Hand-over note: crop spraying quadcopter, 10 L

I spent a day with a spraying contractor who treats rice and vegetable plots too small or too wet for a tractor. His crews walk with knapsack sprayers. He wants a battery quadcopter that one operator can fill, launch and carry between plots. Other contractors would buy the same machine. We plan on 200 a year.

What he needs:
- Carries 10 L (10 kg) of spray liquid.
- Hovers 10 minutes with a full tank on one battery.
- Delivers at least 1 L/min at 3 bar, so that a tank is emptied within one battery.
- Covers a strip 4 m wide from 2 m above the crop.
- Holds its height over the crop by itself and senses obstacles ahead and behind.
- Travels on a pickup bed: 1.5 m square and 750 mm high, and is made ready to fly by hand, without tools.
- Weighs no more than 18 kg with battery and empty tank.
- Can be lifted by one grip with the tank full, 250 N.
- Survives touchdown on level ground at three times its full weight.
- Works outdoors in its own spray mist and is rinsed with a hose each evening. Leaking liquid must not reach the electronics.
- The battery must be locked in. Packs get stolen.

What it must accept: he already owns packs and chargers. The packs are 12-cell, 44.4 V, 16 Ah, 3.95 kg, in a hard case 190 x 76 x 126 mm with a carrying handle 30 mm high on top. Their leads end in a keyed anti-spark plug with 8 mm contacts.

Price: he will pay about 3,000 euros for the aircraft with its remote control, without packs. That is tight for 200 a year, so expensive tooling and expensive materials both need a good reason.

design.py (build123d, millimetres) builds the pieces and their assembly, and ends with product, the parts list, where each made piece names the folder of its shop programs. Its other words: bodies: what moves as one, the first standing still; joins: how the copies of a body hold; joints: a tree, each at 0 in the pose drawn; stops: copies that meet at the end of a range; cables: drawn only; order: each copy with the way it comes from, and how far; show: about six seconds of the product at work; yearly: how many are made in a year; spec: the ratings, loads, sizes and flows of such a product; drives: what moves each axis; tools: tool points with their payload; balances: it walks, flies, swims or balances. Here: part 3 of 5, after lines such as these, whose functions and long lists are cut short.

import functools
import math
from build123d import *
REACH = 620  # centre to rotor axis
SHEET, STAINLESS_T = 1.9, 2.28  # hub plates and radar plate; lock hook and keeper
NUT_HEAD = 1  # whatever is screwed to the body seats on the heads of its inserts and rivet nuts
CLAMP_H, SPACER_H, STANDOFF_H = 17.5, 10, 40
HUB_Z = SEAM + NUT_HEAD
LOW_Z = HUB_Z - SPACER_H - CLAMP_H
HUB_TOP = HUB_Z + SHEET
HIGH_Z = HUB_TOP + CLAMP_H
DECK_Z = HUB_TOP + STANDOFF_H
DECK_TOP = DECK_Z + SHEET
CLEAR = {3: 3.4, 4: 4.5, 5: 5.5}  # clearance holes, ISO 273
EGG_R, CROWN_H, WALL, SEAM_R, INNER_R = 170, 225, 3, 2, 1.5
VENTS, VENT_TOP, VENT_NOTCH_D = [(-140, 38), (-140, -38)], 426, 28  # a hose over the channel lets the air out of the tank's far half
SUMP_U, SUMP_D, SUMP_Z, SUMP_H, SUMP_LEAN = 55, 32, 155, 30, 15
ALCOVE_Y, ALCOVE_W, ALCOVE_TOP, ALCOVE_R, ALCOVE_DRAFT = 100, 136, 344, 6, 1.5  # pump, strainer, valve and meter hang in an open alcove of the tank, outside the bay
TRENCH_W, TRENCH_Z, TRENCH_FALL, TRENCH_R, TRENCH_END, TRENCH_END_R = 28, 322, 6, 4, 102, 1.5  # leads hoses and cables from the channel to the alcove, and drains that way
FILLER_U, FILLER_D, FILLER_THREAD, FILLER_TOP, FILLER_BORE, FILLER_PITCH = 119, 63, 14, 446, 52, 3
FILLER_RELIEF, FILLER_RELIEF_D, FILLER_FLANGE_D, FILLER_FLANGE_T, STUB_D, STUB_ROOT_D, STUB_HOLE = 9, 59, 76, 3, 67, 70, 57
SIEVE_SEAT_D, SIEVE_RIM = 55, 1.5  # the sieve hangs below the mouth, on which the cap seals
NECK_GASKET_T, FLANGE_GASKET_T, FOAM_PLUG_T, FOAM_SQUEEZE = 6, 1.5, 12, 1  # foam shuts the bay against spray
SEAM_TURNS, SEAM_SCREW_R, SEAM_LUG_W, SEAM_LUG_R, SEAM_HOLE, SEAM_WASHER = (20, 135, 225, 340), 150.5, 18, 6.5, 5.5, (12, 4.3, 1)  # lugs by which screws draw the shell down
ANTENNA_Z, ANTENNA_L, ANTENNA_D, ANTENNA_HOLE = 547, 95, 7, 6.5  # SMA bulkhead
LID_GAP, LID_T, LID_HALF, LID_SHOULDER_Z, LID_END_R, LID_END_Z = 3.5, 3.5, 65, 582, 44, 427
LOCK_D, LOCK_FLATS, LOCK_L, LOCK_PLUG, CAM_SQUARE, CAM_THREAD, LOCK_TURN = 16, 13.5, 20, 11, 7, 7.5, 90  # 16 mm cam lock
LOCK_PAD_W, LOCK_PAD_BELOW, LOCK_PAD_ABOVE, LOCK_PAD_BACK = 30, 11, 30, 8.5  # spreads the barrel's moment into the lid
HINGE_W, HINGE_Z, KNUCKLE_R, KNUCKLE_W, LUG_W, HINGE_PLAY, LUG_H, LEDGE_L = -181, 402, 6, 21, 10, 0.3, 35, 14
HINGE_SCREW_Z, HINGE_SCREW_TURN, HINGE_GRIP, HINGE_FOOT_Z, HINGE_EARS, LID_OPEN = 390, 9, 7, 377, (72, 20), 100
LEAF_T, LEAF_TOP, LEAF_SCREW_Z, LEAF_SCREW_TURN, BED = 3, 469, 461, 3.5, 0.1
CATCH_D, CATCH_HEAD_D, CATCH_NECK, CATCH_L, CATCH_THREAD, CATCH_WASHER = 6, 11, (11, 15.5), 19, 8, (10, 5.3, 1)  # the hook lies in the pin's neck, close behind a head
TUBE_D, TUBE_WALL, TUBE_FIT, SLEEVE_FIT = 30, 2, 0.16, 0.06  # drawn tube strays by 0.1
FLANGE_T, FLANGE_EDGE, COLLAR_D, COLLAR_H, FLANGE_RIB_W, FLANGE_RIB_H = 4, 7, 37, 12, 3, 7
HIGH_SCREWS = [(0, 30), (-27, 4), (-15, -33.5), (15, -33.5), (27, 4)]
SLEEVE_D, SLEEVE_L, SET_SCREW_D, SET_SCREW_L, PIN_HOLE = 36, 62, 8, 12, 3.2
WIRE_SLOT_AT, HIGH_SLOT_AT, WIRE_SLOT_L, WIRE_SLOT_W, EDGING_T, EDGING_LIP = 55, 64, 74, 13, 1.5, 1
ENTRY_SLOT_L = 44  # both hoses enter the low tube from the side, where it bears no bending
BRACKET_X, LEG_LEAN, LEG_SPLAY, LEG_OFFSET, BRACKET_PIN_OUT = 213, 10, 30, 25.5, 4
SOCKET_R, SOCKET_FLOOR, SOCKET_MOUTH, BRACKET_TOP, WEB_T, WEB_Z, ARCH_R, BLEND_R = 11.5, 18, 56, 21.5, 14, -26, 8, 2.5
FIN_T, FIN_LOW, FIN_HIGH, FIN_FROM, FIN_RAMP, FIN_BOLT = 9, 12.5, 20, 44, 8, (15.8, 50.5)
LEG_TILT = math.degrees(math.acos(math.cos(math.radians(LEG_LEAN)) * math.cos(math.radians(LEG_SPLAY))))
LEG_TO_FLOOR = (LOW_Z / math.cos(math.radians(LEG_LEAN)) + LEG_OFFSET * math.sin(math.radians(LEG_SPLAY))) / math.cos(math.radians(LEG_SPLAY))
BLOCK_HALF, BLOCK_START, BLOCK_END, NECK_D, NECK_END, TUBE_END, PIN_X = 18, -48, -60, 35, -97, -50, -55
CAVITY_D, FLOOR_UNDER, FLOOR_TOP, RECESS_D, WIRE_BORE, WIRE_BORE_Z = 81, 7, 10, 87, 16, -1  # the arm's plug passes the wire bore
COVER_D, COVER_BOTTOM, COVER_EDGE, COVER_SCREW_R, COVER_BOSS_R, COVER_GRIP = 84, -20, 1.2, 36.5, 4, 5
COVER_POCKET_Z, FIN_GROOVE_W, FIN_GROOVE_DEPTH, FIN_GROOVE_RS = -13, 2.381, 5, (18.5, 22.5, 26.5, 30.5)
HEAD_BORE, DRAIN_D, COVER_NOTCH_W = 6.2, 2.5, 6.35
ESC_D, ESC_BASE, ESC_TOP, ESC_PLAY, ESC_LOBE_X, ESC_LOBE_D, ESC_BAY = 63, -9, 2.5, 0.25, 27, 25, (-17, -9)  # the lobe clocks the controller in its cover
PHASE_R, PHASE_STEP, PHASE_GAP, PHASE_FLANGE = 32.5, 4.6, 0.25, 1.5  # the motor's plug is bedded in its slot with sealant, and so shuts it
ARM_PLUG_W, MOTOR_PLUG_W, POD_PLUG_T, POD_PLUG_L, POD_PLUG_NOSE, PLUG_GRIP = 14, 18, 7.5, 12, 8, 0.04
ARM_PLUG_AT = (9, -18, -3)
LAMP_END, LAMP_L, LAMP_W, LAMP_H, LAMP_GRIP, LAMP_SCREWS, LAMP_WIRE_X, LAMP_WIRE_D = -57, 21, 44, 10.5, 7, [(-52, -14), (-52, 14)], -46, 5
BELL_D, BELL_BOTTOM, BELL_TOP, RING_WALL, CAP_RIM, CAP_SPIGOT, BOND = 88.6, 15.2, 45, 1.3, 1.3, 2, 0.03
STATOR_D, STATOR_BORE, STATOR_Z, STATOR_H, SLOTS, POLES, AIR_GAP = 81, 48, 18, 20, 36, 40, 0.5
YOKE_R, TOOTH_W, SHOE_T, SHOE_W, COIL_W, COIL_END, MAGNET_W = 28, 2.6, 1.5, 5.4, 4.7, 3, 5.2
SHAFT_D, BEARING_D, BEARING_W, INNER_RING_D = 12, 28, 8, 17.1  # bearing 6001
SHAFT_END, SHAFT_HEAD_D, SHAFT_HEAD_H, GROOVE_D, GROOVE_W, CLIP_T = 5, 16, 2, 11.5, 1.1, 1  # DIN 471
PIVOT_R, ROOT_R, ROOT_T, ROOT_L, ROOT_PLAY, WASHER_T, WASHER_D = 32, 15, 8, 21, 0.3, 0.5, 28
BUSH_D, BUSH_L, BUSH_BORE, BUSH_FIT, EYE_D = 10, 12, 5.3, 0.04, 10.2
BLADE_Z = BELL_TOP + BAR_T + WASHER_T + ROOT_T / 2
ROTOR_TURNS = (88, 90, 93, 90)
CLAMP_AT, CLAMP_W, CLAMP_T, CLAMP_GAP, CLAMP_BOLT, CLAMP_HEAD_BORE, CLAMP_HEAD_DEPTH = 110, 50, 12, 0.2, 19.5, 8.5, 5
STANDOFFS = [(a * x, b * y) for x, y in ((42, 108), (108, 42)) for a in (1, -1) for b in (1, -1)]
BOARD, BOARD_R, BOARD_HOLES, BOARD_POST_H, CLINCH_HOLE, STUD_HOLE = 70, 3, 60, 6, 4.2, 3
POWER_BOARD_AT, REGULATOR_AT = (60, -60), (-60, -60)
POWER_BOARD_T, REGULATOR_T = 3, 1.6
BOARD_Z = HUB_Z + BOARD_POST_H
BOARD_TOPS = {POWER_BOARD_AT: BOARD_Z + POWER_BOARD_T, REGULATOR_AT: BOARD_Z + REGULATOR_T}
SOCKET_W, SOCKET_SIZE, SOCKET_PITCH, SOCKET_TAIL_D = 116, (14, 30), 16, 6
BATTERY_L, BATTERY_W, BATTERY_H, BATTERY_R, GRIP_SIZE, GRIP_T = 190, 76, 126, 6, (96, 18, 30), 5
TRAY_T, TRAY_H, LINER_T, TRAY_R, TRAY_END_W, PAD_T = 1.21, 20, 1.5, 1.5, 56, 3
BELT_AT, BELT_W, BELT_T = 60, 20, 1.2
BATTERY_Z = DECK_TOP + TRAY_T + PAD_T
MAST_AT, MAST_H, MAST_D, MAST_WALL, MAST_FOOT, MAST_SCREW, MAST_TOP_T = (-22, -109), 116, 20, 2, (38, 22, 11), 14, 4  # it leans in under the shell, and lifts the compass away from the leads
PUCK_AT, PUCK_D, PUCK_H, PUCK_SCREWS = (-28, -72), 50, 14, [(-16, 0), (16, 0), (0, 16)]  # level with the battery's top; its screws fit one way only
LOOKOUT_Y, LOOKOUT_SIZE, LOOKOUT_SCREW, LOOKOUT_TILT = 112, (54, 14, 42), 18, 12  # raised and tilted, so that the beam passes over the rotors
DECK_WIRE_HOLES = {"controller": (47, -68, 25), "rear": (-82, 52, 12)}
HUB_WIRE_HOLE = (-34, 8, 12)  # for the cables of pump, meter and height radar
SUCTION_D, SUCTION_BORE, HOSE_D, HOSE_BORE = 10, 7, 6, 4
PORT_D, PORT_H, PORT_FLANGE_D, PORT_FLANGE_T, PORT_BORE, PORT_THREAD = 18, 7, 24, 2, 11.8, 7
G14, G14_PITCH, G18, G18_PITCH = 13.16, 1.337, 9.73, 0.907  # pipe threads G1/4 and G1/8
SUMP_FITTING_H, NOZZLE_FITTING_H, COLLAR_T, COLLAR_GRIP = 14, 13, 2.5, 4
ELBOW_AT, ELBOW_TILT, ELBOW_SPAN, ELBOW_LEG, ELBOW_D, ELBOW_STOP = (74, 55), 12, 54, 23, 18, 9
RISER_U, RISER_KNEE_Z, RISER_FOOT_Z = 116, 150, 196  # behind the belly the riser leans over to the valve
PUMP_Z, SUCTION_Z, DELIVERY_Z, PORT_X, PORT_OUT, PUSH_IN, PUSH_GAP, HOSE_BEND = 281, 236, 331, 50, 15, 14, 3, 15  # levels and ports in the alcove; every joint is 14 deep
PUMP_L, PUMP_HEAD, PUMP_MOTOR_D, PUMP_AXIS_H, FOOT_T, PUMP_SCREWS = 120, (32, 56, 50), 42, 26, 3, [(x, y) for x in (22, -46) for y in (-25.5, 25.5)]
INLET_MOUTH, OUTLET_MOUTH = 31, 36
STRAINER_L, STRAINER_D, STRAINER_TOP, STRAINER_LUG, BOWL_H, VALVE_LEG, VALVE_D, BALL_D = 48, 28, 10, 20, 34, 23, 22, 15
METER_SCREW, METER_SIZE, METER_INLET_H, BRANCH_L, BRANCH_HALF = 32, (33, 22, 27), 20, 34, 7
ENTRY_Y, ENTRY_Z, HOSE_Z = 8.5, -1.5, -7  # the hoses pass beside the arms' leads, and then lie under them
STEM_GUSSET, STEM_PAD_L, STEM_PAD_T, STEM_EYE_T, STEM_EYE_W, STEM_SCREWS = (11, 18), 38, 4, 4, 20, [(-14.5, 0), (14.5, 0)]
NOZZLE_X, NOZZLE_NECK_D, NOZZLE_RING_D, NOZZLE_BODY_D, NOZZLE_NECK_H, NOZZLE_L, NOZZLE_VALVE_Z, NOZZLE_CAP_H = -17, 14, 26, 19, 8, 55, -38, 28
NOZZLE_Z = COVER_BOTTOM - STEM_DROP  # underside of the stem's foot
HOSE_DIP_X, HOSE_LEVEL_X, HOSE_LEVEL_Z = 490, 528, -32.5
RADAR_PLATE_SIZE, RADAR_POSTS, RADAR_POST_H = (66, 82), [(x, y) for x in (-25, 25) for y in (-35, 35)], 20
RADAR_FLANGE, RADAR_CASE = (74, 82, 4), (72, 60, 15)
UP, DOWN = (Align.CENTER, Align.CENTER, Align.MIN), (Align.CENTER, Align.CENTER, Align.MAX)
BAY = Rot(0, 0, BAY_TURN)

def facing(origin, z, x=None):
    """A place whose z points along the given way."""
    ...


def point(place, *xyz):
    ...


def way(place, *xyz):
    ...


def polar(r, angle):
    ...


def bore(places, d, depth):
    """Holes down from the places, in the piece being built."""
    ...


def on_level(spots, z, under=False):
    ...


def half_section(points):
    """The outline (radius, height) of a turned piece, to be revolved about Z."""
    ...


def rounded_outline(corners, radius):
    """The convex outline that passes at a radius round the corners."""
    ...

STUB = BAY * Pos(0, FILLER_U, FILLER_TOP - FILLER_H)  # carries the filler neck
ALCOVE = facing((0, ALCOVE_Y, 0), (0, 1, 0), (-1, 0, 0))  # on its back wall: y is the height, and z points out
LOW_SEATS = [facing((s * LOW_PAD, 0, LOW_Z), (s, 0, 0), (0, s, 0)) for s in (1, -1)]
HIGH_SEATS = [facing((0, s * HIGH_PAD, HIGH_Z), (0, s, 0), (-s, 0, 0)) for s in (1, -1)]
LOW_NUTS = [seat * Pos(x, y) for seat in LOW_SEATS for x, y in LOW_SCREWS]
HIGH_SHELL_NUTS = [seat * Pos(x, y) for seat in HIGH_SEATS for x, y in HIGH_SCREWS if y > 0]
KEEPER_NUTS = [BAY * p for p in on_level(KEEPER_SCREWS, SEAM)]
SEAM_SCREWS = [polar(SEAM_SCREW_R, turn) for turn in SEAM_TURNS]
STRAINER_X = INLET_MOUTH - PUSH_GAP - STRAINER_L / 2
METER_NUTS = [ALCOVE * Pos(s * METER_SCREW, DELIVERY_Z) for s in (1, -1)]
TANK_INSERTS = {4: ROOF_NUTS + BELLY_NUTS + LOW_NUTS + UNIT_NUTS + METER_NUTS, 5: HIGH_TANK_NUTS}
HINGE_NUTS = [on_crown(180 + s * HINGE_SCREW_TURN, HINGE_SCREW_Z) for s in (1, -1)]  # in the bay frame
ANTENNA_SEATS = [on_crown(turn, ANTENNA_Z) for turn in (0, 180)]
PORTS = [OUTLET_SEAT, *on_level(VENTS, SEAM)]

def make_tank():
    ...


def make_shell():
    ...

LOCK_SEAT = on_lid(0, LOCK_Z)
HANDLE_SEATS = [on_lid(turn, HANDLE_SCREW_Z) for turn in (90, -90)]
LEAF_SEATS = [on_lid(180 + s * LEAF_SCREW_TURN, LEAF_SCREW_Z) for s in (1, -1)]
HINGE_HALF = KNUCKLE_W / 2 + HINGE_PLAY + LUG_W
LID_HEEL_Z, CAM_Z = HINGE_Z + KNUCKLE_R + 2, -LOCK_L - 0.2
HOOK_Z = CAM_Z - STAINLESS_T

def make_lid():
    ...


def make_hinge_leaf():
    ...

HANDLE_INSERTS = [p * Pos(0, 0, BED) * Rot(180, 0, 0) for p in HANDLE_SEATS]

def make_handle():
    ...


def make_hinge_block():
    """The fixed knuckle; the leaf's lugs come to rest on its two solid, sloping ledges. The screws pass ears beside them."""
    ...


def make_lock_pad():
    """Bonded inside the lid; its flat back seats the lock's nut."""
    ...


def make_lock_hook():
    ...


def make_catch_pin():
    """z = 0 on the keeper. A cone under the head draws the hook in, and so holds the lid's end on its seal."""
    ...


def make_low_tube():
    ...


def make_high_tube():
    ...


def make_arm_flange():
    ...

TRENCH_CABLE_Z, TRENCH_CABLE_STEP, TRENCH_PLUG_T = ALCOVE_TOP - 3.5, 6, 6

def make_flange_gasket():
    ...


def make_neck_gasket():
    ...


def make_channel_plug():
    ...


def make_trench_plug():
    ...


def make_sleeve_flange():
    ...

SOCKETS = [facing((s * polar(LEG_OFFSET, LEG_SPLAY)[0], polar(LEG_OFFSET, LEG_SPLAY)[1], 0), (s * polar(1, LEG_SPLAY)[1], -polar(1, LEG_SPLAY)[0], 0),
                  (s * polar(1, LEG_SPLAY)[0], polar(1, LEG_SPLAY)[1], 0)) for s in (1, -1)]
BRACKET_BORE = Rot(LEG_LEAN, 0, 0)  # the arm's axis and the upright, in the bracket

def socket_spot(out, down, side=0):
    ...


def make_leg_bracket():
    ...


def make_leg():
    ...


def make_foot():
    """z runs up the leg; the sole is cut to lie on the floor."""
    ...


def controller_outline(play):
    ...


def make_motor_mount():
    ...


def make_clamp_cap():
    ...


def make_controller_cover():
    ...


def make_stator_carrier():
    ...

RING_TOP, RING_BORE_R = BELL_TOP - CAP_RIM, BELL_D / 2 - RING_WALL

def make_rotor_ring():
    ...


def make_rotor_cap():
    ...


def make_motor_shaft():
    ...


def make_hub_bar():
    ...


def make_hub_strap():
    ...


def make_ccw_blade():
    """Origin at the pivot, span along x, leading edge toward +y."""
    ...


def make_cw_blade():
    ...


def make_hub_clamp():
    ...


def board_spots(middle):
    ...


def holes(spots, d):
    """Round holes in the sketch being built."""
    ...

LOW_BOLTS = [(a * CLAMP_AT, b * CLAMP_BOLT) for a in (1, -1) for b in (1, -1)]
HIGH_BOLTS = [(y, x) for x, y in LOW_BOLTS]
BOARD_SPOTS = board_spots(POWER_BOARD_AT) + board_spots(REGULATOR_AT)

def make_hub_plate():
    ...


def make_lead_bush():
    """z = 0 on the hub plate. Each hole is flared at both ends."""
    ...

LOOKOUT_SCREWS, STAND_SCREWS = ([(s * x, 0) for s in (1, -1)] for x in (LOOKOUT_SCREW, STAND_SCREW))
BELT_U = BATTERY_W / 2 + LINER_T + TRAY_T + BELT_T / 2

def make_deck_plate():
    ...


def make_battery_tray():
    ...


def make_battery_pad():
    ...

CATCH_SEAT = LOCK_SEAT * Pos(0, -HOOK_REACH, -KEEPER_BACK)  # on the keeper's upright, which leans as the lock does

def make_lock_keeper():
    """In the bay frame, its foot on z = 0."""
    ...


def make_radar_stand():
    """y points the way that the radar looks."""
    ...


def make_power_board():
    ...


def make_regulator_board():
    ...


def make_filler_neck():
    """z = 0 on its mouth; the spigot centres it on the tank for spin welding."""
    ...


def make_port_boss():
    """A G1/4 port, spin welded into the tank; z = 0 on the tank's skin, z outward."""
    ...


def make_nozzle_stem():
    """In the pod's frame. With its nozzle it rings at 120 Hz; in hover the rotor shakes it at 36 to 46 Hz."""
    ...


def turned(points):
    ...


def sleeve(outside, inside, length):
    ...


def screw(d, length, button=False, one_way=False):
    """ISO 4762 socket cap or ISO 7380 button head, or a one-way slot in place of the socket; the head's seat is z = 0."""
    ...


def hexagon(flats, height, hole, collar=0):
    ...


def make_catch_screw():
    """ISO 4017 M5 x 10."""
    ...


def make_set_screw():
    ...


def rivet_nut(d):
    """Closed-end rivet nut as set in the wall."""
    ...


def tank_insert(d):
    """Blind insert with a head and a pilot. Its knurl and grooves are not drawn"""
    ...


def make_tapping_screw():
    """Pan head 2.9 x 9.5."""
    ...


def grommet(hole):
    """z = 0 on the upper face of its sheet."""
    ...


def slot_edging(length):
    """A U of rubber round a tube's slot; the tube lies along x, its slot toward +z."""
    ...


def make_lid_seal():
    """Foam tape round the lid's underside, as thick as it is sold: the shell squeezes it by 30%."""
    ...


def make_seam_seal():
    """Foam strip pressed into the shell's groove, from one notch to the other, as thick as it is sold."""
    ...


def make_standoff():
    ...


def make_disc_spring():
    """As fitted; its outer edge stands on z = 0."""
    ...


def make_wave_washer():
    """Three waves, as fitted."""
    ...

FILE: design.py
def make_circlip():
    inner = GROOVE_D / 2
    with BuildPart() as clip:
        with BuildSketch():
            with Locations((0, 0.35)):
                Circle(inner + 1.45)
            with Locations((-3.3, -inner - 0.9), (3.3, -inner - 0.9)):
                Circle(1.7)
                Circle(0.85, mode=Mode.SUBTRACT)
            Circle(inner, mode=Mode.SUBTRACT)
            Rectangle(3.3, 2 * GROOVE_D, align=(Align.CENTER, Align.MAX), mode=Mode.SUBTRACT)
        extrude(amount=CLIP_T)
    return clip.part


def ball_row(play):
    """Where the balls reach into the inner ring's raceway."""
    r = INNER_RING_D / 2 + play
    return [(r, BEARING_W / 2 + 1.8 - play), (r - 0.9, BEARING_W / 2 + 0.9 - play), (r - 0.9, BEARING_W / 2 - 0.9 + play), (r, BEARING_W / 2 - 1.8 + play)]


def make_bearing_outer():
    """With seals and balls, which are drawn as a ring"""
    r, shield, inner = BEARING_D / 2, BEARING_D / 2 - 2.4, INNER_RING_D / 2 + 0.05
    return turned([(shield, 0), (r - 0.3, 0), (r, 0.3), (r, BEARING_W - 0.3), (r - 0.3, BEARING_W), (shield, BEARING_W), (shield, BEARING_W - 0.4), (inner, BEARING_W - 0.4), *ball_row(0.05), (inner, 0.4), (shield, 0.4)])


def make_bearing_inner():
    return turned([(SHAFT_D / 2, 0), (SHAFT_D / 2, BEARING_W), (INNER_RING_D / 2, BEARING_W), *ball_row(0), (INNER_RING_D / 2, 0)])


# ======== Bought units ========

def make_stator_core():
    with BuildPart() as core:
        with BuildSketch(Plane.XY.offset(STATOR_Z)):
            Circle(YOKE_R)
            with PolarLocations(YOKE_R - 1, SLOTS):
                Rectangle(STATOR_D / 2 - YOKE_R, TOOTH_W, align=(Align.MIN, Align.CENTER))
            with PolarLocations(STATOR_D / 2 - SHOE_T, SLOTS):
                Rectangle(2 * SHOE_T, SHOE_W, align=(Align.MIN, Align.CENTER))
            Circle(STATOR_D / 2, mode=Mode.INTERSECT)
            Circle(STATOR_BORE / 2, mode=Mode.SUBTRACT)
        extrude(amount=STATOR_H)
    return core.part


WINDING_BOTTOM = STATOR_Z - COIL_END - 1.5


def make_stator_winding():
    with BuildPart() as coil:
        with BuildSketch(Plane.YZ.offset(YOKE_R + 0.5)), Locations((0, STATOR_Z + STATOR_H / 2)):
            SlotOverall(STATOR_H + 2 * COIL_END, COIL_W, rotation=90)
            Rectangle(TOOTH_W, STATOR_H, mode=Mode.SUBTRACT)
        extrude(amount=STATOR_D / 2 - SHOE_T - YOKE_R - 0.8)
    with BuildPart() as winding:
        with PolarLocations(0, SLOTS):
            add(coil.part)
        with Locations((0, 0, WINDING_BOTTOM)):  # the phases' connections
            add(sleeve(2 * PHASE_R + 5, 2 * PHASE_R - 3, 2.5))
    return winding.part


def make_magnet_ring():
    inner, outer = STATOR_D / 2 + AIR_GAP, RING_BORE_R - BOND
    with BuildPart() as magnets:
        with BuildSketch(Plane.XY.offset(STATOR_Z)):
            with PolarLocations(inner, POLES):
                Rectangle(4, MAGNET_W, align=(Align.MIN, Align.CENTER))
            Circle(outer, mode=Mode.INTERSECT)
        extrude(amount=STATOR_H)
        with Locations((0, 0, STATOR_Z + STATOR_H)):  # spacing cage
            add(sleeve(2 * outer, 2 * inner + 1, RING_TOP - CAP_SPIGOT - STATOR_Z - STATOR_H))
    return magnets.part


LAMP_SOCKET_X = -27
# A plug's place lies on its socket's mouth, z toward its leads. The arm's plug lies across the room, so the cover can hang down on its leads;
# the motor's stands in the mount's floor, and the controller goes onto it as the cover is shut.
ARM_PLUG = facing(ARM_PLUG_AT, (-1, 0, 0), (0, -1, 0))
MOTOR_PLUG = facing((PHASE_R, 0, ESC_TOP), (0, 0, 1), (0, 1, 0))


def keyed_section(width, thick):
    """One end is round and one square, so that a plug goes in one way only."""
    with BuildSketch() as section:
        SlotOverall(width, thick)
        Rectangle(width / 2, thick, align=(Align.MIN, Align.CENTER))
    return section.sketch


def plug_nose(width):
    with BuildPart() as nose:
        extrude(keyed_section(width - 2, POD_PLUG_T - 2), POD_PLUG_NOSE, dir=(0, 0, -1))
    return nose.part


def make_arm_plug():
    """Its seal and the latch's hook are not drawn"""
    with BuildPart() as plug:
        extrude(keyed_section(ARM_PLUG_W, POD_PLUG_T), POD_PLUG_L, dir=(0, 0, 1))
        add(plug_nose(ARM_PLUG_W))
        Box(4, POD_PLUG_T + 3, POD_PLUG_L - 3, align=UP)  # latches
    return plug.part


def make_motor_plug():
    """Its flange lies on the mount's floor."""
    with BuildPart() as plug:
        for z, grow, height in ((0, 0, FLOOR_TOP - ESC_TOP), (FLOOR_TOP - ESC_TOP, PHASE_FLANGE, PHASE_FLANGE)):
            with BuildSketch(Plane.XY.offset(z)):
                SlotOverall(MOTOR_PLUG_W + 2 * grow, POD_PLUG_T + 2 * grow)
            extrude(amount=height)
        add(plug_nose(MOTOR_PLUG_W))
    return plug.part


def make_motor_controller():
    """A potted block on a heat spreader, with a bay for the arm's leads and plug."""
    with BuildPart() as unit:
        extrude(Pos(0, 0, COVER_POCKET_Z) * controller_outline(0), ESC_TOP - COVER_POCKET_Z, dir=(0, 0, 1))
        with Locations((ESC_BAY[0], ESC_D / 2, ESC_BASE), (ARM_PLUG_AT[0], ESC_BAY[1], ESC_BASE)):
            Box(ESC_D, ESC_D, ESC_TOP - ESC_BASE, align=(Align.MAX, Align.MAX, Align.MIN), mode=Mode.SUBTRACT)
        add([place * plug_nose(width - PLUG_GRIP) for place, width in ((ARM_PLUG, ARM_PLUG_W), (MOTOR_PLUG, MOTOR_PLUG_W))], mode=Mode.SUBTRACT)
        with Locations((LAMP_SOCKET_X, 0, ESC_BASE)):
            Box(4, 5, 3.2, align=(Align.MIN, Align.CENTER, Align.MIN))
    return unit.part


def make_position_lamp():
    with BuildPart() as lamp:
        with BuildSketch(Plane.XY.offset(-BLOCK_HALF)), Locations((LAMP_END + LAMP_L / 2, 0)):
            RectangleRounded(LAMP_L, LAMP_W, 4)
        extrude(amount=-LAMP_H)
        fillet(lamp.edges().group_by(Axis.Z)[0], 2)
        with Locations((LAMP_END + LAMP_L / 2, 0, -BLOCK_HALF - LAMP_H)), GridLocations(1, 4, 1, 5):  # flutes of the lens
            Box(LAMP_L, 1.5, 1.6, mode=Mode.SUBTRACT)
        bore([Pos(0, 0, -BLOCK_HALF)], COVER_D + 1, -COVER_BOTTOM - BLOCK_HALF + 0.5)
        bore(on_level(LAMP_SCREWS, -BLOCK_HALF), CLEAR[3], LAMP_H)
        bore(on_level(LAMP_SCREWS, -BLOCK_HALF - LAMP_H, under=True), HEAD_BORE, LAMP_H - LAMP_GRIP)
    return lamp.part


def make_antenna():
    r = ANTENNA_D / 2
    return turned([(0, -10), (3.175, -10), (3.175, 0), (5, 0), (5, 5), (r + 0.4, 7), (r, ANTENNA_L - 2), (r - 1.5, ANTENNA_L), (0, ANTENNA_L)])


def make_lock_barrel():
    with BuildPart() as barrel:
        Cylinder(LOCK_D / 2, LOCK_L, align=DOWN)
        Box(LOCK_D, LOCK_FLATS, 2 * LOCK_L, mode=Mode.INTERSECT)
        Cone(9.5, 8.7, 2, align=UP)
        bore([Pos(0, 0, 2)], LOCK_PLUG + 0.1, LOCK_L + 2)
    return barrel.part


def make_lock_plug():
    with BuildPart() as plug:
        with Locations((0, 0, 2)):
            Cylinder(LOCK_PLUG / 2, LOCK_L + 2.2, align=DOWN)
            Box(6.7, 2.2, 16, align=DOWN, mode=Mode.SUBTRACT)
        with Locations((0, 0, CAM_Z)):
            Box(CAM_SQUARE, CAM_SQUARE, STAINLESS_T - 0.2, align=DOWN)
        bore(on_level([(0, 0)], HOOK_Z, under=True), 4, CAM_THREAD)
    return plug.part


def make_keys():
    """One key in the lock, its spare hanging from the ring."""
    with BuildPart() as keys:
        with BuildSketch(Plane.XZ):
            with Locations((0, -14)):
                Rectangle(6.5, 18, align=(Align.CENTER, Align.MIN))
            with Locations((0, 7.5)):
                Ellipse(7.5, 5)
        extrude(amount=1, both=True)
        with Locations((6, 0, 8)):
            Torus(3.5, 0.5)
        with BuildSketch(Plane((10, 0, 8), (1, 0.4, 0.25), (-0.25, 0, 1))):
            Circle(5.5)
            Rectangle(19, 5.5, align=(Align.MIN, Align.CENTER))
        extrude(amount=1, both=True)
    return keys.part


CAP_BOTTOM = -FILLER_THREAD + 2


def make_filler_cap():
    """z = 0 on the neck's mouth. A breather valve sits in its top, between two wings."""
    r = FILLER_D / 2
    with BuildPart() as cap:
        revolve(half_section([(r, CAP_BOTTOM), (r + 4, CAP_BOTTOM), (r + 4, 4), (r + 3, 5), (6, 5), (5, 7), (0, 7), (0, 0), (r, 0)]), Axis.Z)
        with Locations((0, 0, 5)), PolarLocations(19, 2, 90):
            Box(22, 4, 12, align=UP)
        with PolarLocations(r + 5.5, 16):
            Cylinder(2.5, 40, mode=Mode.SUBTRACT)
    return cap.part


def make_filler_sieve():
    r, rim, top = FILLER_BORE / 2 - 0.3, SIEVE_SEAT_D / 2 - 0.2, -0.3
    with BuildPart() as sieve:
        revolve(half_section([(r - 1, top), (rim, top), (rim, -SIEVE_RIM), (r, -SIEVE_RIM), (r - 3, -55), (0, -55), (0, -54), (r - 4, -54)]), Axis.Z)
        with Locations((0, 0, -55)), GridLocations(4, 1, 5, 1):
            Box(1.5, 22, 4, mode=Mode.SUBTRACT)
    return sieve.part


def push_in_fitting(tube, bore_d, thread, thread_l, flats, height):
    """Its hexagon seats on z = 0; the tube comes in from +z and stops on z = 1."""
    with BuildPart() as body:
        add(hexagon(flats, height / 2, bore_d))
        Cylinder(flats / 2 - 0.2, height, align=UP)
        Cylinder(thread / 2, thread_l, align=DOWN)
        bore([Pos(0, 0, height)], bore_d, height + thread_l)
        bore([Pos(0, 0, height)], tube, height - 1)
        bore([Pos(0, 0, height)], tube + 2, COLLAR_GRIP)
    return body.part


def release_collar(tube, d):
    """The collet of a push-in fitting; its button stands on z = 0."""
    return turned([(tube / 2, -COLLAR_GRIP), (tube / 2 + 1, -COLLAR_GRIP), (tube / 2 + 1, 0), (d / 2, 0), (d / 2, COLLAR_T), (tube / 2, COLLAR_T)])


def make_elbow():
    """Union elbow; its mouths lie along +x and +z."""
    mouths = [facing((ELBOW_LEG, 0, 0), (1, 0, 0)), Pos(0, 0, ELBOW_LEG)]
    with BuildPart() as elbow:
        Sphere(ELBOW_D / 2 - 0.4, rotation=(90, 0, 45))
        with Locations(*mouths):
            Cylinder(ELBOW_D / 2, ELBOW_LEG - ELBOW_STOP - 1, align=DOWN)
            Cylinder(ELBOW_D / 2 - 1, ELBOW_LEG - 1, align=DOWN)
        bore(mouths, SUCTION_D, ELBOW_LEG - ELBOW_STOP)
        bore(mouths, SUCTION_D + 2, COLLAR_GRIP)
        bore(mouths[:1], SUCTION_BORE, ELBOW_LEG + 4)
        bore(mouths[1:], SUCTION_BORE - 0.5, ELBOW_LEG)
    return elbow.part


def hose(corners, outside, inside, radius=0):
    with BuildPart() as tube:
        with BuildLine() as route:
            FilletPolyline(*corners, radius=radius) if radius else Line(*corners)
        with BuildSketch(Plane(origin=corners[0], z_dir=Vector(corners[1]) - Vector(corners[0]))):
            Circle(outside / 2)
            Circle(inside / 2, mode=Mode.SUBTRACT)
        sweep(path=route.line)
    return tube.part


# The two elbows hang in the bay's YZ plane, tilted by their hoses
ELBOW_PAIR = BAY * facing((0, *ELBOW_AT), (0, -polar(1, ELBOW_TILT)[1], polar(1, ELBOW_TILT)[0]), (0, *polar(1, ELBOW_TILT)))
ELBOWS = [ELBOW_PAIR, ELBOW_PAIR * Pos(ELBOW_SPAN, 0, 0) * Rot(0, 0, 180)]
SUMP_FITTING, *VENT_FITTINGS = [port * Pos(0, 0, PORT_FLANGE_T) for port in PORTS]

# In the alcove: the riser ends in the valve, and short hoses lead on through the strainer to the pump. Meter and branch stand over the window.
PUMP = ALCOVE * Pos(0, PUMP_Z, NUT_HEAD)
STRAINER = ALCOVE * Pos(STRAINER_X, SUCTION_Z, NUT_HEAD + PORT_OUT)
STRAINER_MOUTHS = [facing((s * STRAINER_L / 2, 0, 0), (s, 0, 0)) for s in (1, -1)]  # outlet and inlet
VALVE = STRAINER * Pos(-STRAINER_L / 2 - PUSH_GAP - VALVE_LEG, 0)
METER = ALCOVE * Pos(0, DELIVERY_Z, NUT_HEAD + STANDOFF_H)
BRANCH_MOUTHS = [facing((s * BRANCH_HALF, 0, -BRANCH_L), (0, 0, -1)) for s in (-1, 1)]  # right and left
METER_INLET = facing((METER_SIZE[0] - METER_SIZE[1] / 2, 0, METER_INLET_H), (1, 0, 0))
PUMP_OUTLET = Pos(PORT_X, DELIVERY_Z - PUMP_Z, OUTLET_MOUTH)


def up_to_plumb(elbow, u):
    """Where the line of an elbow's upper mouth meets the upright at u."""
    return point(elbow, 0, 0, (point(BAY.inverse() * elbow, 0, 0, 0).Y - u) / polar(1, ELBOW_TILT)[1])


def make_sump_hose():
    return hose([point(SUMP_FITTING, 0, 0, 1), point(BAY, 0, SUMP_U, 112), point(ELBOWS[0], 0, 0, ELBOW_LEG + 12), point(ELBOWS[0], 0, 0, ELBOW_STOP)], SUCTION_D, SUCTION_BORE, 25)


def make_link_hose():
    return hose([point(elbow, ELBOW_STOP, 0, 0) for elbow in ELBOWS], SUCTION_D, SUCTION_BORE)


def make_riser_hose():
    """Pulled off the strainer with its valve and swung down, it drains the tank."""
    end = point(VALVE, 0, PUSH_IN - VALVE_LEG, 0)
    return hose([point(ELBOWS[1], 0, 0, ELBOW_STOP), up_to_plumb(ELBOWS[1], RISER_U), point(BAY, 0, RISER_U, RISER_KNEE_Z), (end.X, end.Y, RISER_FOOT_Z), end], SUCTION_D, SUCTION_BORE, 35)


def make_strainer_hose():
    return hose([(0, 0, -PUSH_IN), (0, 0, PUSH_GAP + PUSH_IN)], SUCTION_D, SUCTION_BORE)


def make_vent_hose():
    ends = [point(fitting, 0, 0, 1) for fitting in VENT_FITTINGS]
    return hose([ends[0], *[(*spot, VENT_TOP) for spot in VENTS], ends[1]], SUCTION_D, SUCTION_BORE, 30)


def make_pressure_hose():
    return hose([point(PUMP * PUMP_OUTLET, 0, 0, -PUSH_IN), point(METER, PORT_X, 0, METER_INLET_H), point(METER * METER_INLET, 0, 0, -PUSH_IN)], HOSE_D, HOSE_BORE, HOSE_BEND)


def arm_hose(side):
    """In one length from the branch, up the trench and along the low tube to the nozzle."""
    x, z, start = REACH + NOZZLE_X, LOW_Z, point(METER * BRANCH_MOUTHS[side < 0], 0, 0, -PUSH_IN)
    entry = [(BRANCH_HALF, TRENCH_END - 22, DELIVERY_Z), (BRANCH_HALF, 38, z + ENTRY_Z), (BRANCH_HALF, ENTRY_Y, z + ENTRY_Z), (ENTRY_SLOT_L, ENTRY_Y, z + ENTRY_Z), (2 * ENTRY_SLOT_L, 0, z + HOSE_Z)]
    arm = [(HOSE_DIP_X, 0, z + HOSE_Z), (HOSE_LEVEL_X, 0, z + HOSE_LEVEL_Z), (x, 0, z + HOSE_LEVEL_Z), (x, 0, z + NOZZLE_Z + NOZZLE_NECK_H + 1)]
    return hose([start, *[(side * x, y, z) for x, y, z in entry + arm]], HOSE_D, HOSE_BORE, [30, 30, HOSE_BEND, 30, 30, 30, 30, 30])


def make_branch():
    """A Y whose stem plugs into the flow meter; z = 0 on the meter's foot."""
    with BuildPart() as branch:
        with BuildSketch(Plane.XY.offset(-BRANCH_L)):
            SlotCenterToCenter(2 * BRANCH_HALF, 13)
        extrude(amount=BRANCH_L - 8)
        fillet(branch.edges().group_by(Axis.Z)[-1], 3)
        with Locations((0, 0, -PUSH_GAP)):
            Cylinder(5, 8, align=DOWN)
            Cylinder(HOSE_D / 2, PUSH_IN + PUSH_GAP, align=UP)
        for d, depth in ((HOSE_D + 2, COLLAR_GRIP), (HOSE_D, PUSH_IN), (HOSE_BORE, BRANCH_L - 10)):
            bore(BRANCH_MOUTHS, d, depth)
        bore([facing((BRANCH_HALF, 0, -13), (1, 0, 0))], HOSE_BORE - 0.5, 2 * BRANCH_HALF)
        bore([Pos(0, 0, PUSH_IN)], HOSE_BORE, PUSH_IN + 15)
    return branch.part


def make_flow_meter():
    """The outlet is in its foot, and the inlet in its side."""
    with BuildPart() as meter:
        with BuildSketch():
            SlotCenterToCenter(2 * METER_SCREW, 12)
            holes([(s * METER_SCREW, 0) for s in (1, -1)], CLEAR[4])
        extrude(amount=FOOT_T)
        with BuildSketch(), Locations((METER_INLET.position.X, 0)):
            RectangleRounded(*METER_SIZE[:2], 4, align=(Align.MAX, Align.CENTER))
        extrude(amount=METER_SIZE[2])
        outlet = on_level([(0, 0)], 0, under=True)
        bore([*outlet, METER_INLET], HOSE_D, PUSH_IN)
        bore(outlet, HOSE_BORE + 1, METER_INLET_H + 3)
        bore([METER_INLET], HOSE_BORE, METER_INLET.position.X)
    return meter.part


PUMP_SHAFT = facing((0, 0, PUMP_AXIS_H), (1, 0, 0))


def pump_rotor_section(play):
    steps = [(4, -PUMP_L / 2), (4, -40 - play), (16, -40 - play), (16, -8 + play), (4, -8 + play), (4, 14 - play), (10, 14 - play), (10, 22 + play)]
    return [(0, steps[0][1]), *[(r + play, z) for r, z in steps], (0, steps[-1][1])]


def make_pump():
    """Its foot on z = 0 and its head toward +x. The inlet lies under the head and looks along the motor; the outlet over it looks out."""
    low, high = SUCTION_Z - PUMP_Z, DELIVERY_Z - PUMP_Z
    inlet = facing((INLET_MOUTH, low, PORT_OUT), (-1, 0, 0))
    with BuildPart() as pump:
        with BuildSketch():
            add(rounded_outline([PUMP_SCREWS[k] for k in (0, 1, 3, 2)], 5))
            holes(PUMP_SCREWS, CLEAR[4])
        extrude(amount=FOOT_T)
        with Locations((-10, 0)):  # saddle
            Box(PUMP_L / 2, PUMP_MOTOR_D / 2, PUMP_AXIS_H, align=UP)
        with BuildSketch(Plane.YZ.offset(PUMP_L / 2)), Locations((0, PUMP_AXIS_H)):
            RectangleRounded(*PUMP_HEAD[1:], 8)
        extrude(amount=-PUMP_HEAD[0])
        with Locations(PUMP_SHAFT):
            Cylinder(PUMP_MOTOR_D / 2, PUMP_L)
        for side, r, length in ((-1, 9, 8 - low), (1, 7, high + 6)):
            with Locations(facing((PORT_X, 0, PORT_OUT), (0, side, 0))):
                Cylinder(r, length, align=UP)
        with Locations(inlet):
            Cylinder(7.5, PORT_X - INLET_MOUTH, align=DOWN)
        with Locations(PUMP_OUTLET):
            Cylinder(5.5, OUTLET_MOUTH - PORT_OUT, align=DOWN)
        for place, d, depth in ((inlet, SUCTION_D, PUSH_IN), (inlet, SUCTION_BORE - 0.5, PORT_X - INLET_MOUTH), (PUMP_OUTLET, HOSE_D, PUSH_IN), (PUMP_OUTLET, HOSE_BORE, OUTLET_MOUTH - PORT_OUT)):
            bore([place], d, depth)
        bore([facing((PORT_X, high + 3, PORT_OUT), (0, 1, 0))], SUCTION_BORE, high - low + 7)  # diaphragm and valves are not drawn
        with Locations(PUMP_SHAFT):
            add(turned(pump_rotor_section(0.1)), mode=Mode.SUBTRACT)
    return pump.part


def make_strainer_head():
    """Its ports lie along x, and the bowl screws on toward +z."""
    with BuildPart() as head:
        with BuildSketch(Plane.XY.offset(-PORT_OUT)), Locations((0, -STRAINER_LUG / 2)):
            SlotCenterToCenter(STRAINER_LUG, 11, rotation=90)
        extrude(amount=FOOT_T)
        with Locations((0, 0, -PORT_OUT)):
            Cylinder(STRAINER_D / 2, PORT_OUT + STRAINER_TOP, align=UP)
            Cylinder(STRAINER_D / 2 - 2, PORT_OUT + STRAINER_TOP + 8, align=UP)
        with Locations(Rot(0, 90, 0)):
            Cylinder(8, STRAINER_L)
        bore(STRAINER_MOUTHS, SUCTION_D, PUSH_IN)
        bore(STRAINER_MOUTHS, SUCTION_BORE, STRAINER_L / 2 - 5)
        bore(on_level([(5.5, 0), (-5.5, 0)], STRAINER_TOP + 8), SUCTION_BORE + 1, STRAINER_TOP + 12)  # into the bowl, one inside the screen and one outside
        bore(on_level([(0, -STRAINER_LUG)], FOOT_T - PORT_OUT), CLEAR[4], FOOT_T)
    return head.part


def make_strainer_bowl():
    """z = 0 on its rim. Its gasket and the screen in it are not drawn"""
    r = STRAINER_D / 2
    with BuildPart() as bowl:
        revolve(half_section([(r - 2, 0), (r, 0), (r, BOWL_H - 2), (r - 2, BOWL_H), (0, BOWL_H), (0, BOWL_H - 2), (r - 3, BOWL_H - 2), (r - 3, 8), (r - 2, 8)]), Axis.Z)
        with Locations((0, 0, BOWL_H)), PolarLocations(r + 1, 12):  # grip
            Cylinder(2, BOWL_H / 2, align=DOWN, mode=Mode.SUBTRACT)
    return bowl.part


VALVE_MOUTHS = [facing((VALVE_LEG, 0, 0), (1, 0, 0)), facing((0, -VALVE_LEG, 0), (0, -1, 0))]


def valve_plug_section(play):
    r, stem = BALL_D / 2 + play, 3 + play
    return [(0, -r), (r, -r), (r, r), (stem, r), (stem, VALVE_D / 2 + 1), (0, VALVE_D / 2 + 1)]


def make_valve_body():
    """An angle valve; its collets are not drawn"""
    with BuildPart() as body:
        Cylinder(VALVE_D / 2, VALVE_D)
        with Locations(*VALVE_MOUTHS):
            Cylinder(ELBOW_D / 2, VALVE_LEG - 4, align=DOWN)
        bore(VALVE_MOUTHS, SUCTION_D, PUSH_IN)
        bore(VALVE_MOUTHS, SUCTION_BORE, VALVE_LEG)
        add(turned(valve_plug_section(0.03)), mode=Mode.SUBTRACT)
    return body.part


def make_valve_plug():
    """Drawn open, with its wing; a quarter turn shuts the riser."""
    with BuildPart() as plug:
        revolve(half_section(valve_plug_section(0)), Axis.Z)
        with BuildSketch(Plane.XY.offset(VALVE_D / 2 + 0.5)):
            SlotOverall(30, 7)
        extrude(amount=9)
        bore(VALVE_MOUTHS[:1], SUCTION_BORE, VALVE_LEG + 3)
        bore(VALVE_MOUTHS[1:], SUCTION_BORE - 0.5, VALVE_LEG)
    return plug.part


NOZZLE_VALVE = facing((0, 0, NOZZLE_VALVE_Z), (1, 0, 0))


def make_nozzle_body():
    """z = 0 under the stem's eye; the check valve's branch points outward."""
    r, ring, neck = NOZZLE_BODY_D / 2, NOZZLE_RING_D / 2, NOZZLE_NECK_D / 2
    with BuildPart() as body:
        revolve(half_section([(G18 / 2, NOZZLE_NECK_H), (neck, NOZZLE_NECK_H), (neck, 0), (ring, 0), (ring, -7), (r, -10), (r, -NOZZLE_L - 8), (2.5, -NOZZLE_L - 8), (2.5, 0), (G18 / 2, 0)]), Axis.Z)
        with Locations(NOZZLE_VALVE * Pos(0, 0, 4)):
            Cylinder(r - 1, 22, align=UP)
    return body.part


def make_valve_cap():
    with BuildPart() as cap:
        revolve(half_section([(NOZZLE_BODY_D / 2 - 1, 15), (13, 15), (13, 26), (8, 39), (0, 39), (0, 26), (NOZZLE_BODY_D / 2 - 1, 26)]), Axis.Z)
        with Locations((0, 0, 15)), PolarLocations(12.5, 6):
            Box(4, 2.5, 11, align=UP)
    return cap.part


def make_nozzle_cap():
    """Winged cap with its flat-fan tip."""
    r = NOZZLE_BODY_D / 2
    with BuildPart() as cap:
        revolve(half_section([(r, 0), (12, 0), (12.5, -14), (10, -16), (9, -23), (6, -NOZZLE_CAP_H), (0.8, -NOZZLE_CAP_H), (0.8, -24), (2.5, -21), (2.5, -8), (r, -8)]), Axis.Z)
        with PolarLocations(13, 2):
            Box(5, 7, 14, align=DOWN)
        with Locations((0, 0, -14)), PolarLocations(9, 4, 45):
            Box(4, 2, 9, align=DOWN)
        with Locations((0, 0, -NOZZLE_CAP_H)):
            Box(14, 1.2, 3, mode=Mode.SUBTRACT)
    return cap.part


def case(size, radius=4, threads=(), thread_d=3):
    """A cased module standing on z = 0, with tapped holes underneath."""
    with BuildPart() as box:
        with BuildSketch():
            RectangleRounded(size[0], size[1], radius)
        extrude(amount=size[2])
        fillet(box.edges().group_by(Axis.Z)[-1], min(radius - 1, 5))
        if threads:
            bore(on_level(threads, 0, under=True), thread_d, 8)
    return box.part


def make_height_radar():
    """z = 0 on its flange; it looks down."""
    with BuildPart() as radar:
        with BuildSketch():
            RectangleRounded(*RADAR_FLANGE[:2], 6)
            holes(RADAR_POSTS, CLEAR[3])
        extrude(amount=-RADAR_FLANGE[2])
        with BuildSketch(Plane.XY.offset(-RADAR_FLANGE[2])):
            RectangleRounded(*RADAR_CASE[:2], 5)
        extrude(amount=-RADAR_CASE[2])
        fillet(radar.edges().group_by(Axis.Z)[0], 2)
    return radar.part


def make_satellite_receiver():
    with BuildPart() as puck:
        revolve(half_section([(0, 0), (PUCK_D / 2 - 2, 0), (PUCK_D / 2, 2), (PUCK_D / 2, PUCK_H - 6), (PUCK_D / 2 - 8, PUCK_H), (0, PUCK_H)]), Axis.Z)
        bore(on_level(PUCK_SCREWS, 0, under=True), 3, 8)
    return puck.part


SOCKET_H, PLUG_H, BULLET_D, BULLET_L = 28, 36, 8, 12
BULLETS, SOCKET_KEY = [(0, s * SOCKET_PITCH / 2) for s in (1, -1)], (4, 0)


def connector_body(height):
    with BuildPart() as body:
        with BuildSketch():
            SlotOverall(*SOCKET_SIZE[::-1], rotation=90)
        extrude(amount=height)
    return body.part


def make_battery_socket():
    """It stands on the power board, its tails soldered through it."""
    with BuildPart() as socket:
        add(connector_body(SOCKET_H))
        with Locations(*BULLETS):
            Cylinder(SOCKET_TAIL_D / 2, POWER_BOARD_T + 1, align=DOWN)
        bore(on_level(BULLETS, SOCKET_H), BULLET_D - PLUG_GRIP, BULLET_L + 1)
        bore(on_level([SOCKET_KEY], SOCKET_H), 3.4, BULLET_L + 4)
    return socket.part


def make_battery_plug():
    """The key is longer than the bullets, and lets them meet one way only."""
    with BuildPart() as plug:
        add(connector_body(PLUG_H))
        with Locations(*BULLETS):
            Cylinder(BULLET_D / 2, BULLET_L, align=DOWN)
        with Locations(SOCKET_KEY):
            Cylinder(1.5, BULLET_L + 3, align=DOWN)
    return plug.part


def make_battery():
    with BuildPart() as battery:
        Box(BATTERY_L, BATTERY_W, BATTERY_H, align=UP)
        fillet(battery.edges(), BATTERY_R - 1)
        length, width, height = GRIP_SIZE
        with BuildSketch(Plane.XZ), Locations((0, BATTERY_H)):  # carrying handle
            RectangleRounded(length, 2 * height, 14)
            RectangleRounded(length - 2 * GRIP_T, 2 * (height - GRIP_T), 14 - GRIP_T, mode=Mode.SUBTRACT)
        extrude(amount=width / 2, both=True)
    return battery.part


def make_battery_strap():
    """Through the deck, past the tray's rim and tight over the battery."""
    top, rim = BATTERY_Z + BATTERY_H - DECK_Z, SHEET + TRAY_H + 1
    side = [(BELT_U - BELT_T / 2, 0), (BELT_U - BELT_T / 2, rim), (BATTERY_W / 2, rim + 10), (BATTERY_W / 2, top)]
    with BuildSketch() as inside:
        with BuildLine():
            Polyline(*side, *[(-u, z) for u, z in side[::-1]], close=True)
        make_face()
        fillet(inside.vertices().group_by(Axis.Y)[-1], BATTERY_R - 1)
    with BuildPart() as strap:
        with BuildSketch(Plane.YZ):
            offset(inside.sketch, BELT_T, mode=Mode.ADD)
            add(inside.sketch, mode=Mode.SUBTRACT)
        extrude(amount=BELT_W / 2, both=True)
    return strap.part


# ======== Places ========

# Pods 1 to 4: right (+x), rear, left, front. Right and left turn clockwise and carry the nozzles.
POD_NAMES = ("right", "rear", "left", "front")
PODS = [Rot(0, 0, 90 * k) * Pos(REACH, 0, HIGH_Z if k % 2 else LOW_Z) for k in range(4)]
ROTORS = [pod * Rot(0, 0, turn) for pod, turn in zip(PODS, ROTOR_TURNS)]
BLADES = [[rotor * Rot(0, 0, turn) * Pos(PIVOT_R, 0, BLADE_Z) for turn in (0, 180)] for rotor in ROTORS]
ALL_BLADES = [blade for pair in BLADES for blade in pair]
NOZZLES = [pod * Pos(NOZZLE_X, 0, NOZZLE_Z) for pod in PODS[::2]]
BRACKETS = [facing((s * BRACKET_X, 0, LOW_Z), (s, 0, 0), (0, s, 0)) * BRACKET_BORE.inverse() for s in (1, -1)]
LEGS = [bracket * socket for bracket in BRACKETS for socket in SOCKETS]
FEET = [facing(point(leg, 0, 0, LEG_TO_FLOOR), way(leg, 0, 0, -1), Vector(0, 0, 1) + way(leg, 0, 0, 1) * polar(1, LEG_TILT)[0]) for leg in LEGS]
FIN_BOLTS = [bracket * Pos(*socket_spot(*FIN_BOLT, side)) for bracket in BRACKETS for side in (0, 1)]
CLAMPS = [facing((s * CLAMP_AT - CLAMP_T / 2, 0, LOW_Z), (1, 0, 0), (0, half, 0)) for s in (1, -1) for half in (1, -1)] + \
         [facing((0, s * CLAMP_AT - CLAMP_T / 2, HIGH_Z), (0, 1, 0), (-half, 0, 0)) for s in (1, -1) for half in (1, -1)]
LOCK = BAY * LOCK_SEAT
UNLOCKED = LOCK * Rot(0, 0, LOCK_TURN)
HINGE = BAY * facing((HINGE_W, 0, HINGE_Z), (0, -1, 0))
FILLER = BAY * Pos(0, FILLER_U, FILLER_TOP)
STANDS = [Rot(0, 0, turn) * Pos(0, LOOKOUT_Y, DECK_TOP) for turn in (0, 180)]
SOCKET = BAY * Pos(SOCKET_W, 0, BOARD_TOPS[POWER_BOARD_AT])
CHANNEL_ENDS = [seat * Pos(0, 0, -FOAM_PLUG_T - 2) for seat in LOW_SEATS]
DECK = BAY * Pos(0, 0, DECK_TOP)
PUCK = DECK * Pos(*PUCK_AT, MAST_H)
FLIP = Rot(180, 0, 0)
TAPE_T = 3

if __name__ == "__main__":
    tank, shell, lid = make_tank(), make_shell(), make_lid()
    arm_flange, sleeve_flange, leg_bracket, leg, foot, hub_clamp = make_arm_flange(), make_sleeve_flange(), make_leg_bracket(), make_leg(), make_foot(), make_hub_clamp()
    motor_mount, clamp_cap, controller_cover, stator_carrier = make_motor_mount(), make_clamp_cap(), make_controller_cover(), make_stator_carrier()
    rotor_ring, rotor_cap, motor_shaft, hub_bar, hub_strap = make_rotor_ring(), make_rotor_cap(), make_motor_shaft(), make_hub_bar(), make_hub_strap()
    cw_blade, ccw_blade, nozzle_stem = make_cw_blade(), make_ccw_blade(), make_nozzle_stem()
    stator_core, stator_winding, magnet_ring, motor_controller, position_lamp = make_stator_core(), make_stator_winding(), make_magnet_ring(), make_motor_controller(), make_position_lamp()
    bearing_outer, bearing_inner, circlip = make_bearing_outer(), make_bearing_inner(), make_circlip()
    blade_bush, blade_washer, disc_spring = sleeve(BUSH_D, BUSH_BORE, BUSH_L), sleeve(WASHER_D, EYE_D, WASHER_T), make_disc_spring()
    nozzle_body, valve_cap, nozzle_cap, nozzle_nut = make_nozzle_body(), make_valve_cap(), make_nozzle_cap(), hexagon(19, NOZZLE_NECK_H - STEM_EYE_T, NOZZLE_NECK_D)
    nozzle_fitting, small_collar = push_in_fitting(HOSE_D, HOSE_BORE, G18, 6, 12, NOZZLE_FITTING_H), release_collar(HOSE_D, 13)
    elbow, large_collar, port_boss, strainer_hose = make_elbow(), release_collar(SUCTION_D, ELBOW_D - 1), make_port_boss(), make_strainer_hose()
    port_fitting, slot_edge = push_in_fitting(SUCTION_D, SUCTION_BORE, G14, PORT_THREAD, 17, SUMP_FITTING_H), slot_edging(WIRE_SLOT_L)
    insert_4, insert_5, seam_seal, flange_gasket, channel_plug = tank_insert(4), tank_insert(5), make_seam_seal(), make_flange_gasket(), make_channel_plug()
    arm_plug, motor_plug, wave_washer, radar_stand, tapping_screw = make_arm_plug(), make_motor_plug(), make_wave_washer(), make_radar_stand(), make_tapping_screw()
    antenna, antenna_nut, lookout, battery_strap = make_antenna(), hexagon(8, 2, 6.35), case(LOOKOUT_SIZE, 3, LOOKOUT_SCREWS), make_battery_strap()
    rivet_nut_4, rivet_nut_5, standoff, spacer, radar_post = rivet_nut(4), rivet_nut(5), make_standoff(), sleeve(8, 4.3, SPACER_H + CLAMP_HEAD_DEPTH), sleeve(5, 3, RADAR_POST_H)
    stud, seam_washer, small_grommet = turned([(0, 0), (STUD_HOLE / 2, 0), (STUD_HOLE / 2, 8), (0, 8)]), sleeve(*SEAM_WASHER), grommet(12)  # the stud's head is flush
    board_post, insert, set_screw = sleeve(CLINCH_HOLE, 3, BOARD_POST_H), turned([(2, 0), (2.5, 0), (2.5, -6), (2, -6)]), make_set_screw()
    nut_3, nut_4 = hexagon(5.5, 2.4, 3, 1.6), hexagon(7, 3.2, 4, 1.8)
    cap_3x12, cap_3x25, cap_4x10, cap_4x16, cap_4x40, cap_4x50 = (screw(*size) for size in ((3, 12), (3, 25), (4, 10), (4, 16), (4, 40), (4, 50)))
    button_3x6, button_3x10, button_3x25 = (screw(3, length, True) for length in (6, 10, 25))
    one_way_3x12, one_way_4x16 = (screw(*size, True, True) for size in ((3, 12), (4, 16)))
    button_4x10, button_4x12, button_5x12, button_5x20 = (screw(*size, True) for size in ((4, 10), (4, 12), (5, 12), (5, 20)))
    assembly = Compound(children=[
        Location() * tank,  # Tank-1
        Location() * shell,  # Shell-1
        *[Rot(0, 0, turn) * seam_seal for turn in (0, 180)],  # Seam seal
        *[p * channel_plug for p in CHANNEL_ENDS],  # Channel plug
        *[p * seam_washer for p in on_level(SEAM_SCREWS, HUB_TOP + WALL)],  # Seam washer
        *[p * button_4x12 for p in on_level(SEAM_SCREWS, HUB_TOP + WALL + SEAM_WASHER[2])],  # Seam screw with nylon patch
        ALCOVE * Pos(0, 0, TRENCH_END - ALCOVE_Y - TRENCH_PLUG_T) * make_trench_plug(),  # Trench plug-1
        BAY * lid,  # Lid-1
        BAY * make_lid_seal(),  # Lid seal-1
        BAY * make_handle(),  # Handle-1
        BAY * make_hinge_block(),  # Hinge block-1
        BAY * make_hinge_leaf(),  # Hinge leaf-1
        *[BAY * p * Pos(0, 0, BED + LEAF_T) * one_way_3x12 for p in LEAF_SEATS],  # Leaf screw
        *[BAY * p * FLIP * Pos(0, 0, LID_T + 0.03) * nut_3 for p in LEAF_SEATS],  # Leaf nut
        *[p * insert_4 for p in TANK_INSERTS[4]],  # Tank insert M4
        *[p * insert_5 for p in TANK_INSERTS[5]],  # Tank insert M5
        *[BAY * p * rivet_nut_4 for p in HINGE_NUTS],  # Rivet nut M4
        *[p * rivet_nut_5 for p in HIGH_SHELL_NUTS],  # Rivet nut M5
        *[BAY * p * insert for p in HANDLE_INSERTS],  # Handle insert
        *[BAY * p * FLIP * Pos(0, 0, LID_T + 0.05) * button_4x10 for p in HANDLE_SEATS],  # Handle screw with nylon patch
        *[BAY * p * Pos(0, 0, NUT_HEAD + HINGE_GRIP) * one_way_4x16 for p in HINGE_NUTS],  # Hinge screw with nylon patch
        HINGE * Pos(0, 0, HINGE_HALF) * cap_4x50,  # Hinge pin-1
        HINGE * FLIP * Pos(0, 0, HINGE_HALF + HINGE_PLAY) * nut_4,  # Hinge nut-1
        LOCK * make_lock_barrel(),  # Lock barrel-1
        UNLOCKED * make_lock_plug(),  # Lock plug-1
        UNLOCKED * Pos(0, 0, HOOK_Z) * make_lock_hook(),  # Lock hook-1
        UNLOCKED * Pos(0, 0, HOOK_Z) * FLIP * screw(4, 6, True),  # Cam screw with nylon patch-1
        BAY * make_lock_pad(),  # Lock pad-1
        LOCK * Pos(0, 0, -LOCK_PAD_BACK - 2.5) * hexagon(19, 2.5, LOCK_D),  # Lock nut-1
        UNLOCKED * Rot(0, 0, 180) * make_keys(),  # Keys-1
        *[p * antenna for p in ANTENNA_SEATS],  # Antenna
        *[p * Pos(0, 0, -WALL - 2.05) * antenna_nut for p in ANTENNA_SEATS],  # Antenna nut
        FILLER * make_filler_neck(),  # Filler neck-1
        STUB * Pos(0, 0, FILLER_FLANGE_T) * make_neck_gasket(),  # Neck gasket-1
        FILLER * make_filler_cap(),  # Filler cap-1
        FILLER * make_filler_sieve(),  # Filler sieve-1

        Pos(0, 0, LOW_Z) * make_low_tube(),  # Low arm tube-1
        Pos(0, 0, HIGH_Z) * Rot(0, 0, -90) * make_high_tube(),  # High arm tube-1
        *[p * slot_edge for p in (Pos(WIRE_SLOT_AT, 0, LOW_Z), facing((0, -HIGH_SLOT_AT, HIGH_Z), (1, 0, 0), (0, 1, 0)))],  # Slot edging
        facing((0, 0, LOW_Z), (0, 1, 0), (1, 0, 0)) * slot_edging(ENTRY_SLOT_L),  # Entry edging-1
        *[p * Pos(0, 0, NUT_HEAD) * sleeve_flange for p in LOW_SEATS],  # Sleeve flange
        *[p * Pos(0, 0, NUT_HEAD) * arm_flange for p in HIGH_SEATS],  # Arm flange
        *[p * Pos(0, 0, NUT_HEAD - FLANGE_GASKET_T) * flange_gasket for p in HIGH_SEATS],  # Flange gasket
        *[p * Pos(0, 0, NUT_HEAD + FLANGE_T) * button_4x12 for p in LOW_NUTS],  # Sleeve flange screw with thread lock
        *[p * Pos(x, y, NUT_HEAD + FLANGE_T) * button_5x12 for p in HIGH_SEATS for x, y in HIGH_SCREWS],  # Arm flange screw with thread lock
        *[p * leg_bracket for p in BRACKETS],  # Leg bracket
        *[Pos(s * (BRACKET_X + BRACKET_PIN_OUT), 0, LOW_Z - TUBE_D / 2 - SET_SCREW_L) * FLIP * set_screw for s in (1, -1)],  # Bracket set screw with thread lock
        *[p * Pos(0, 0, SOCKET_FLOOR) * leg for p in LEGS],  # Leg
        *[p * foot for p in FEET],  # Foot
        *[p * Pos(0, 0, FIN_T / 2) * cap_4x16 for p in FIN_BOLTS],  # Leg clamp screw
        *[p * FLIP * Pos(0, 0, FIN_T / 2) * nut_4 for p in FIN_BOLTS],  # Leg clamp nut

        Pos(0, 0, HUB_Z) * make_hub_plate(),  # Hub plate-1
        Pos(0, 0, HUB_TOP) * make_lead_bush(),  # Lead bush-1
        Pos(0, 0, DECK_Z) * make_deck_plate(),  # Deck plate-1
        *[p * hub_clamp for p in CLAMPS],  # Hub clamp
        *[p * spacer for p in on_level(LOW_BOLTS, LOW_Z + CLAMP_H - CLAMP_HEAD_DEPTH)],  # Clamp spacer
        *[p * cap_4x50 for p in on_level(LOW_BOLTS, LOW_Z - CLAMP_H + CLAMP_HEAD_DEPTH, under=True)],  # Low clamp bolt
        *[p * cap_4x40 for p in on_level(HIGH_BOLTS, HIGH_Z + CLAMP_H - CLAMP_HEAD_DEPTH)],  # High clamp bolt
        *[p * nut_4 for p in on_level(LOW_BOLTS, HUB_TOP) + on_level(HIGH_BOLTS, HUB_Z, under=True)],  # Clamp nut
        *[p * standoff for p in on_level(STANDOFFS, HUB_TOP) + [nut * Pos(0, 0, NUT_HEAD) for nut in METER_NUTS]],  # Standoff
        *[p * button_4x10 for p in on_level(STANDOFFS, DECK_TOP)],  # Deck screw with thread lock
        *[p * board_post for p in on_level(BOARD_SPOTS, HUB_Z)],  # Board post

        *[p * Pos(0, 0, NUT_HEAD + SHEET + STAINLESS_T) * button_4x12 for p in KEEPER_NUTS],  # Keeper screw with thread lock
        BAY * Pos(0, 0, HUB_TOP) * make_lock_keeper(),  # Lock keeper-1
        BAY * CATCH_SEAT * make_catch_pin(),  # Catch pin-1
        BAY * CATCH_SEAT * Pos(0, 0, -STAINLESS_T) * FLIP * sleeve(*CATCH_WASHER),  # Catch washer-1
        BAY * CATCH_SEAT * Pos(0, 0, -STAINLESS_T - CATCH_WASHER[2]) * FLIP * make_catch_screw(),  # Catch screw with thread lock-1
        Pos(*POWER_BOARD_AT, BOARD_Z) * make_power_board(),  # Power board-1
        Pos(*REGULATOR_AT, BOARD_Z) * make_regulator_board(),  # Regulator board-1
        *[p * button_3x6 for middle, top in BOARD_TOPS.items() for p in on_level(board_spots(middle), top)],  # Board screw with thread lock
        DECK * Pos(*DECK_WIRE_HOLES["controller"][:2]) * grommet(25),  # Large grommet-1
        *[p * small_grommet for p in (DECK * Pos(*DECK_WIRE_HOLES["rear"][:2]), Pos(*HUB_WIRE_HOLE[:2], HUB_TOP))],  # Small grommet
        DECK * make_battery_tray(),  # Battery tray-1
        DECK * Pos(0, 0, TRAY_T) * make_battery_pad(),  # Battery pad-1
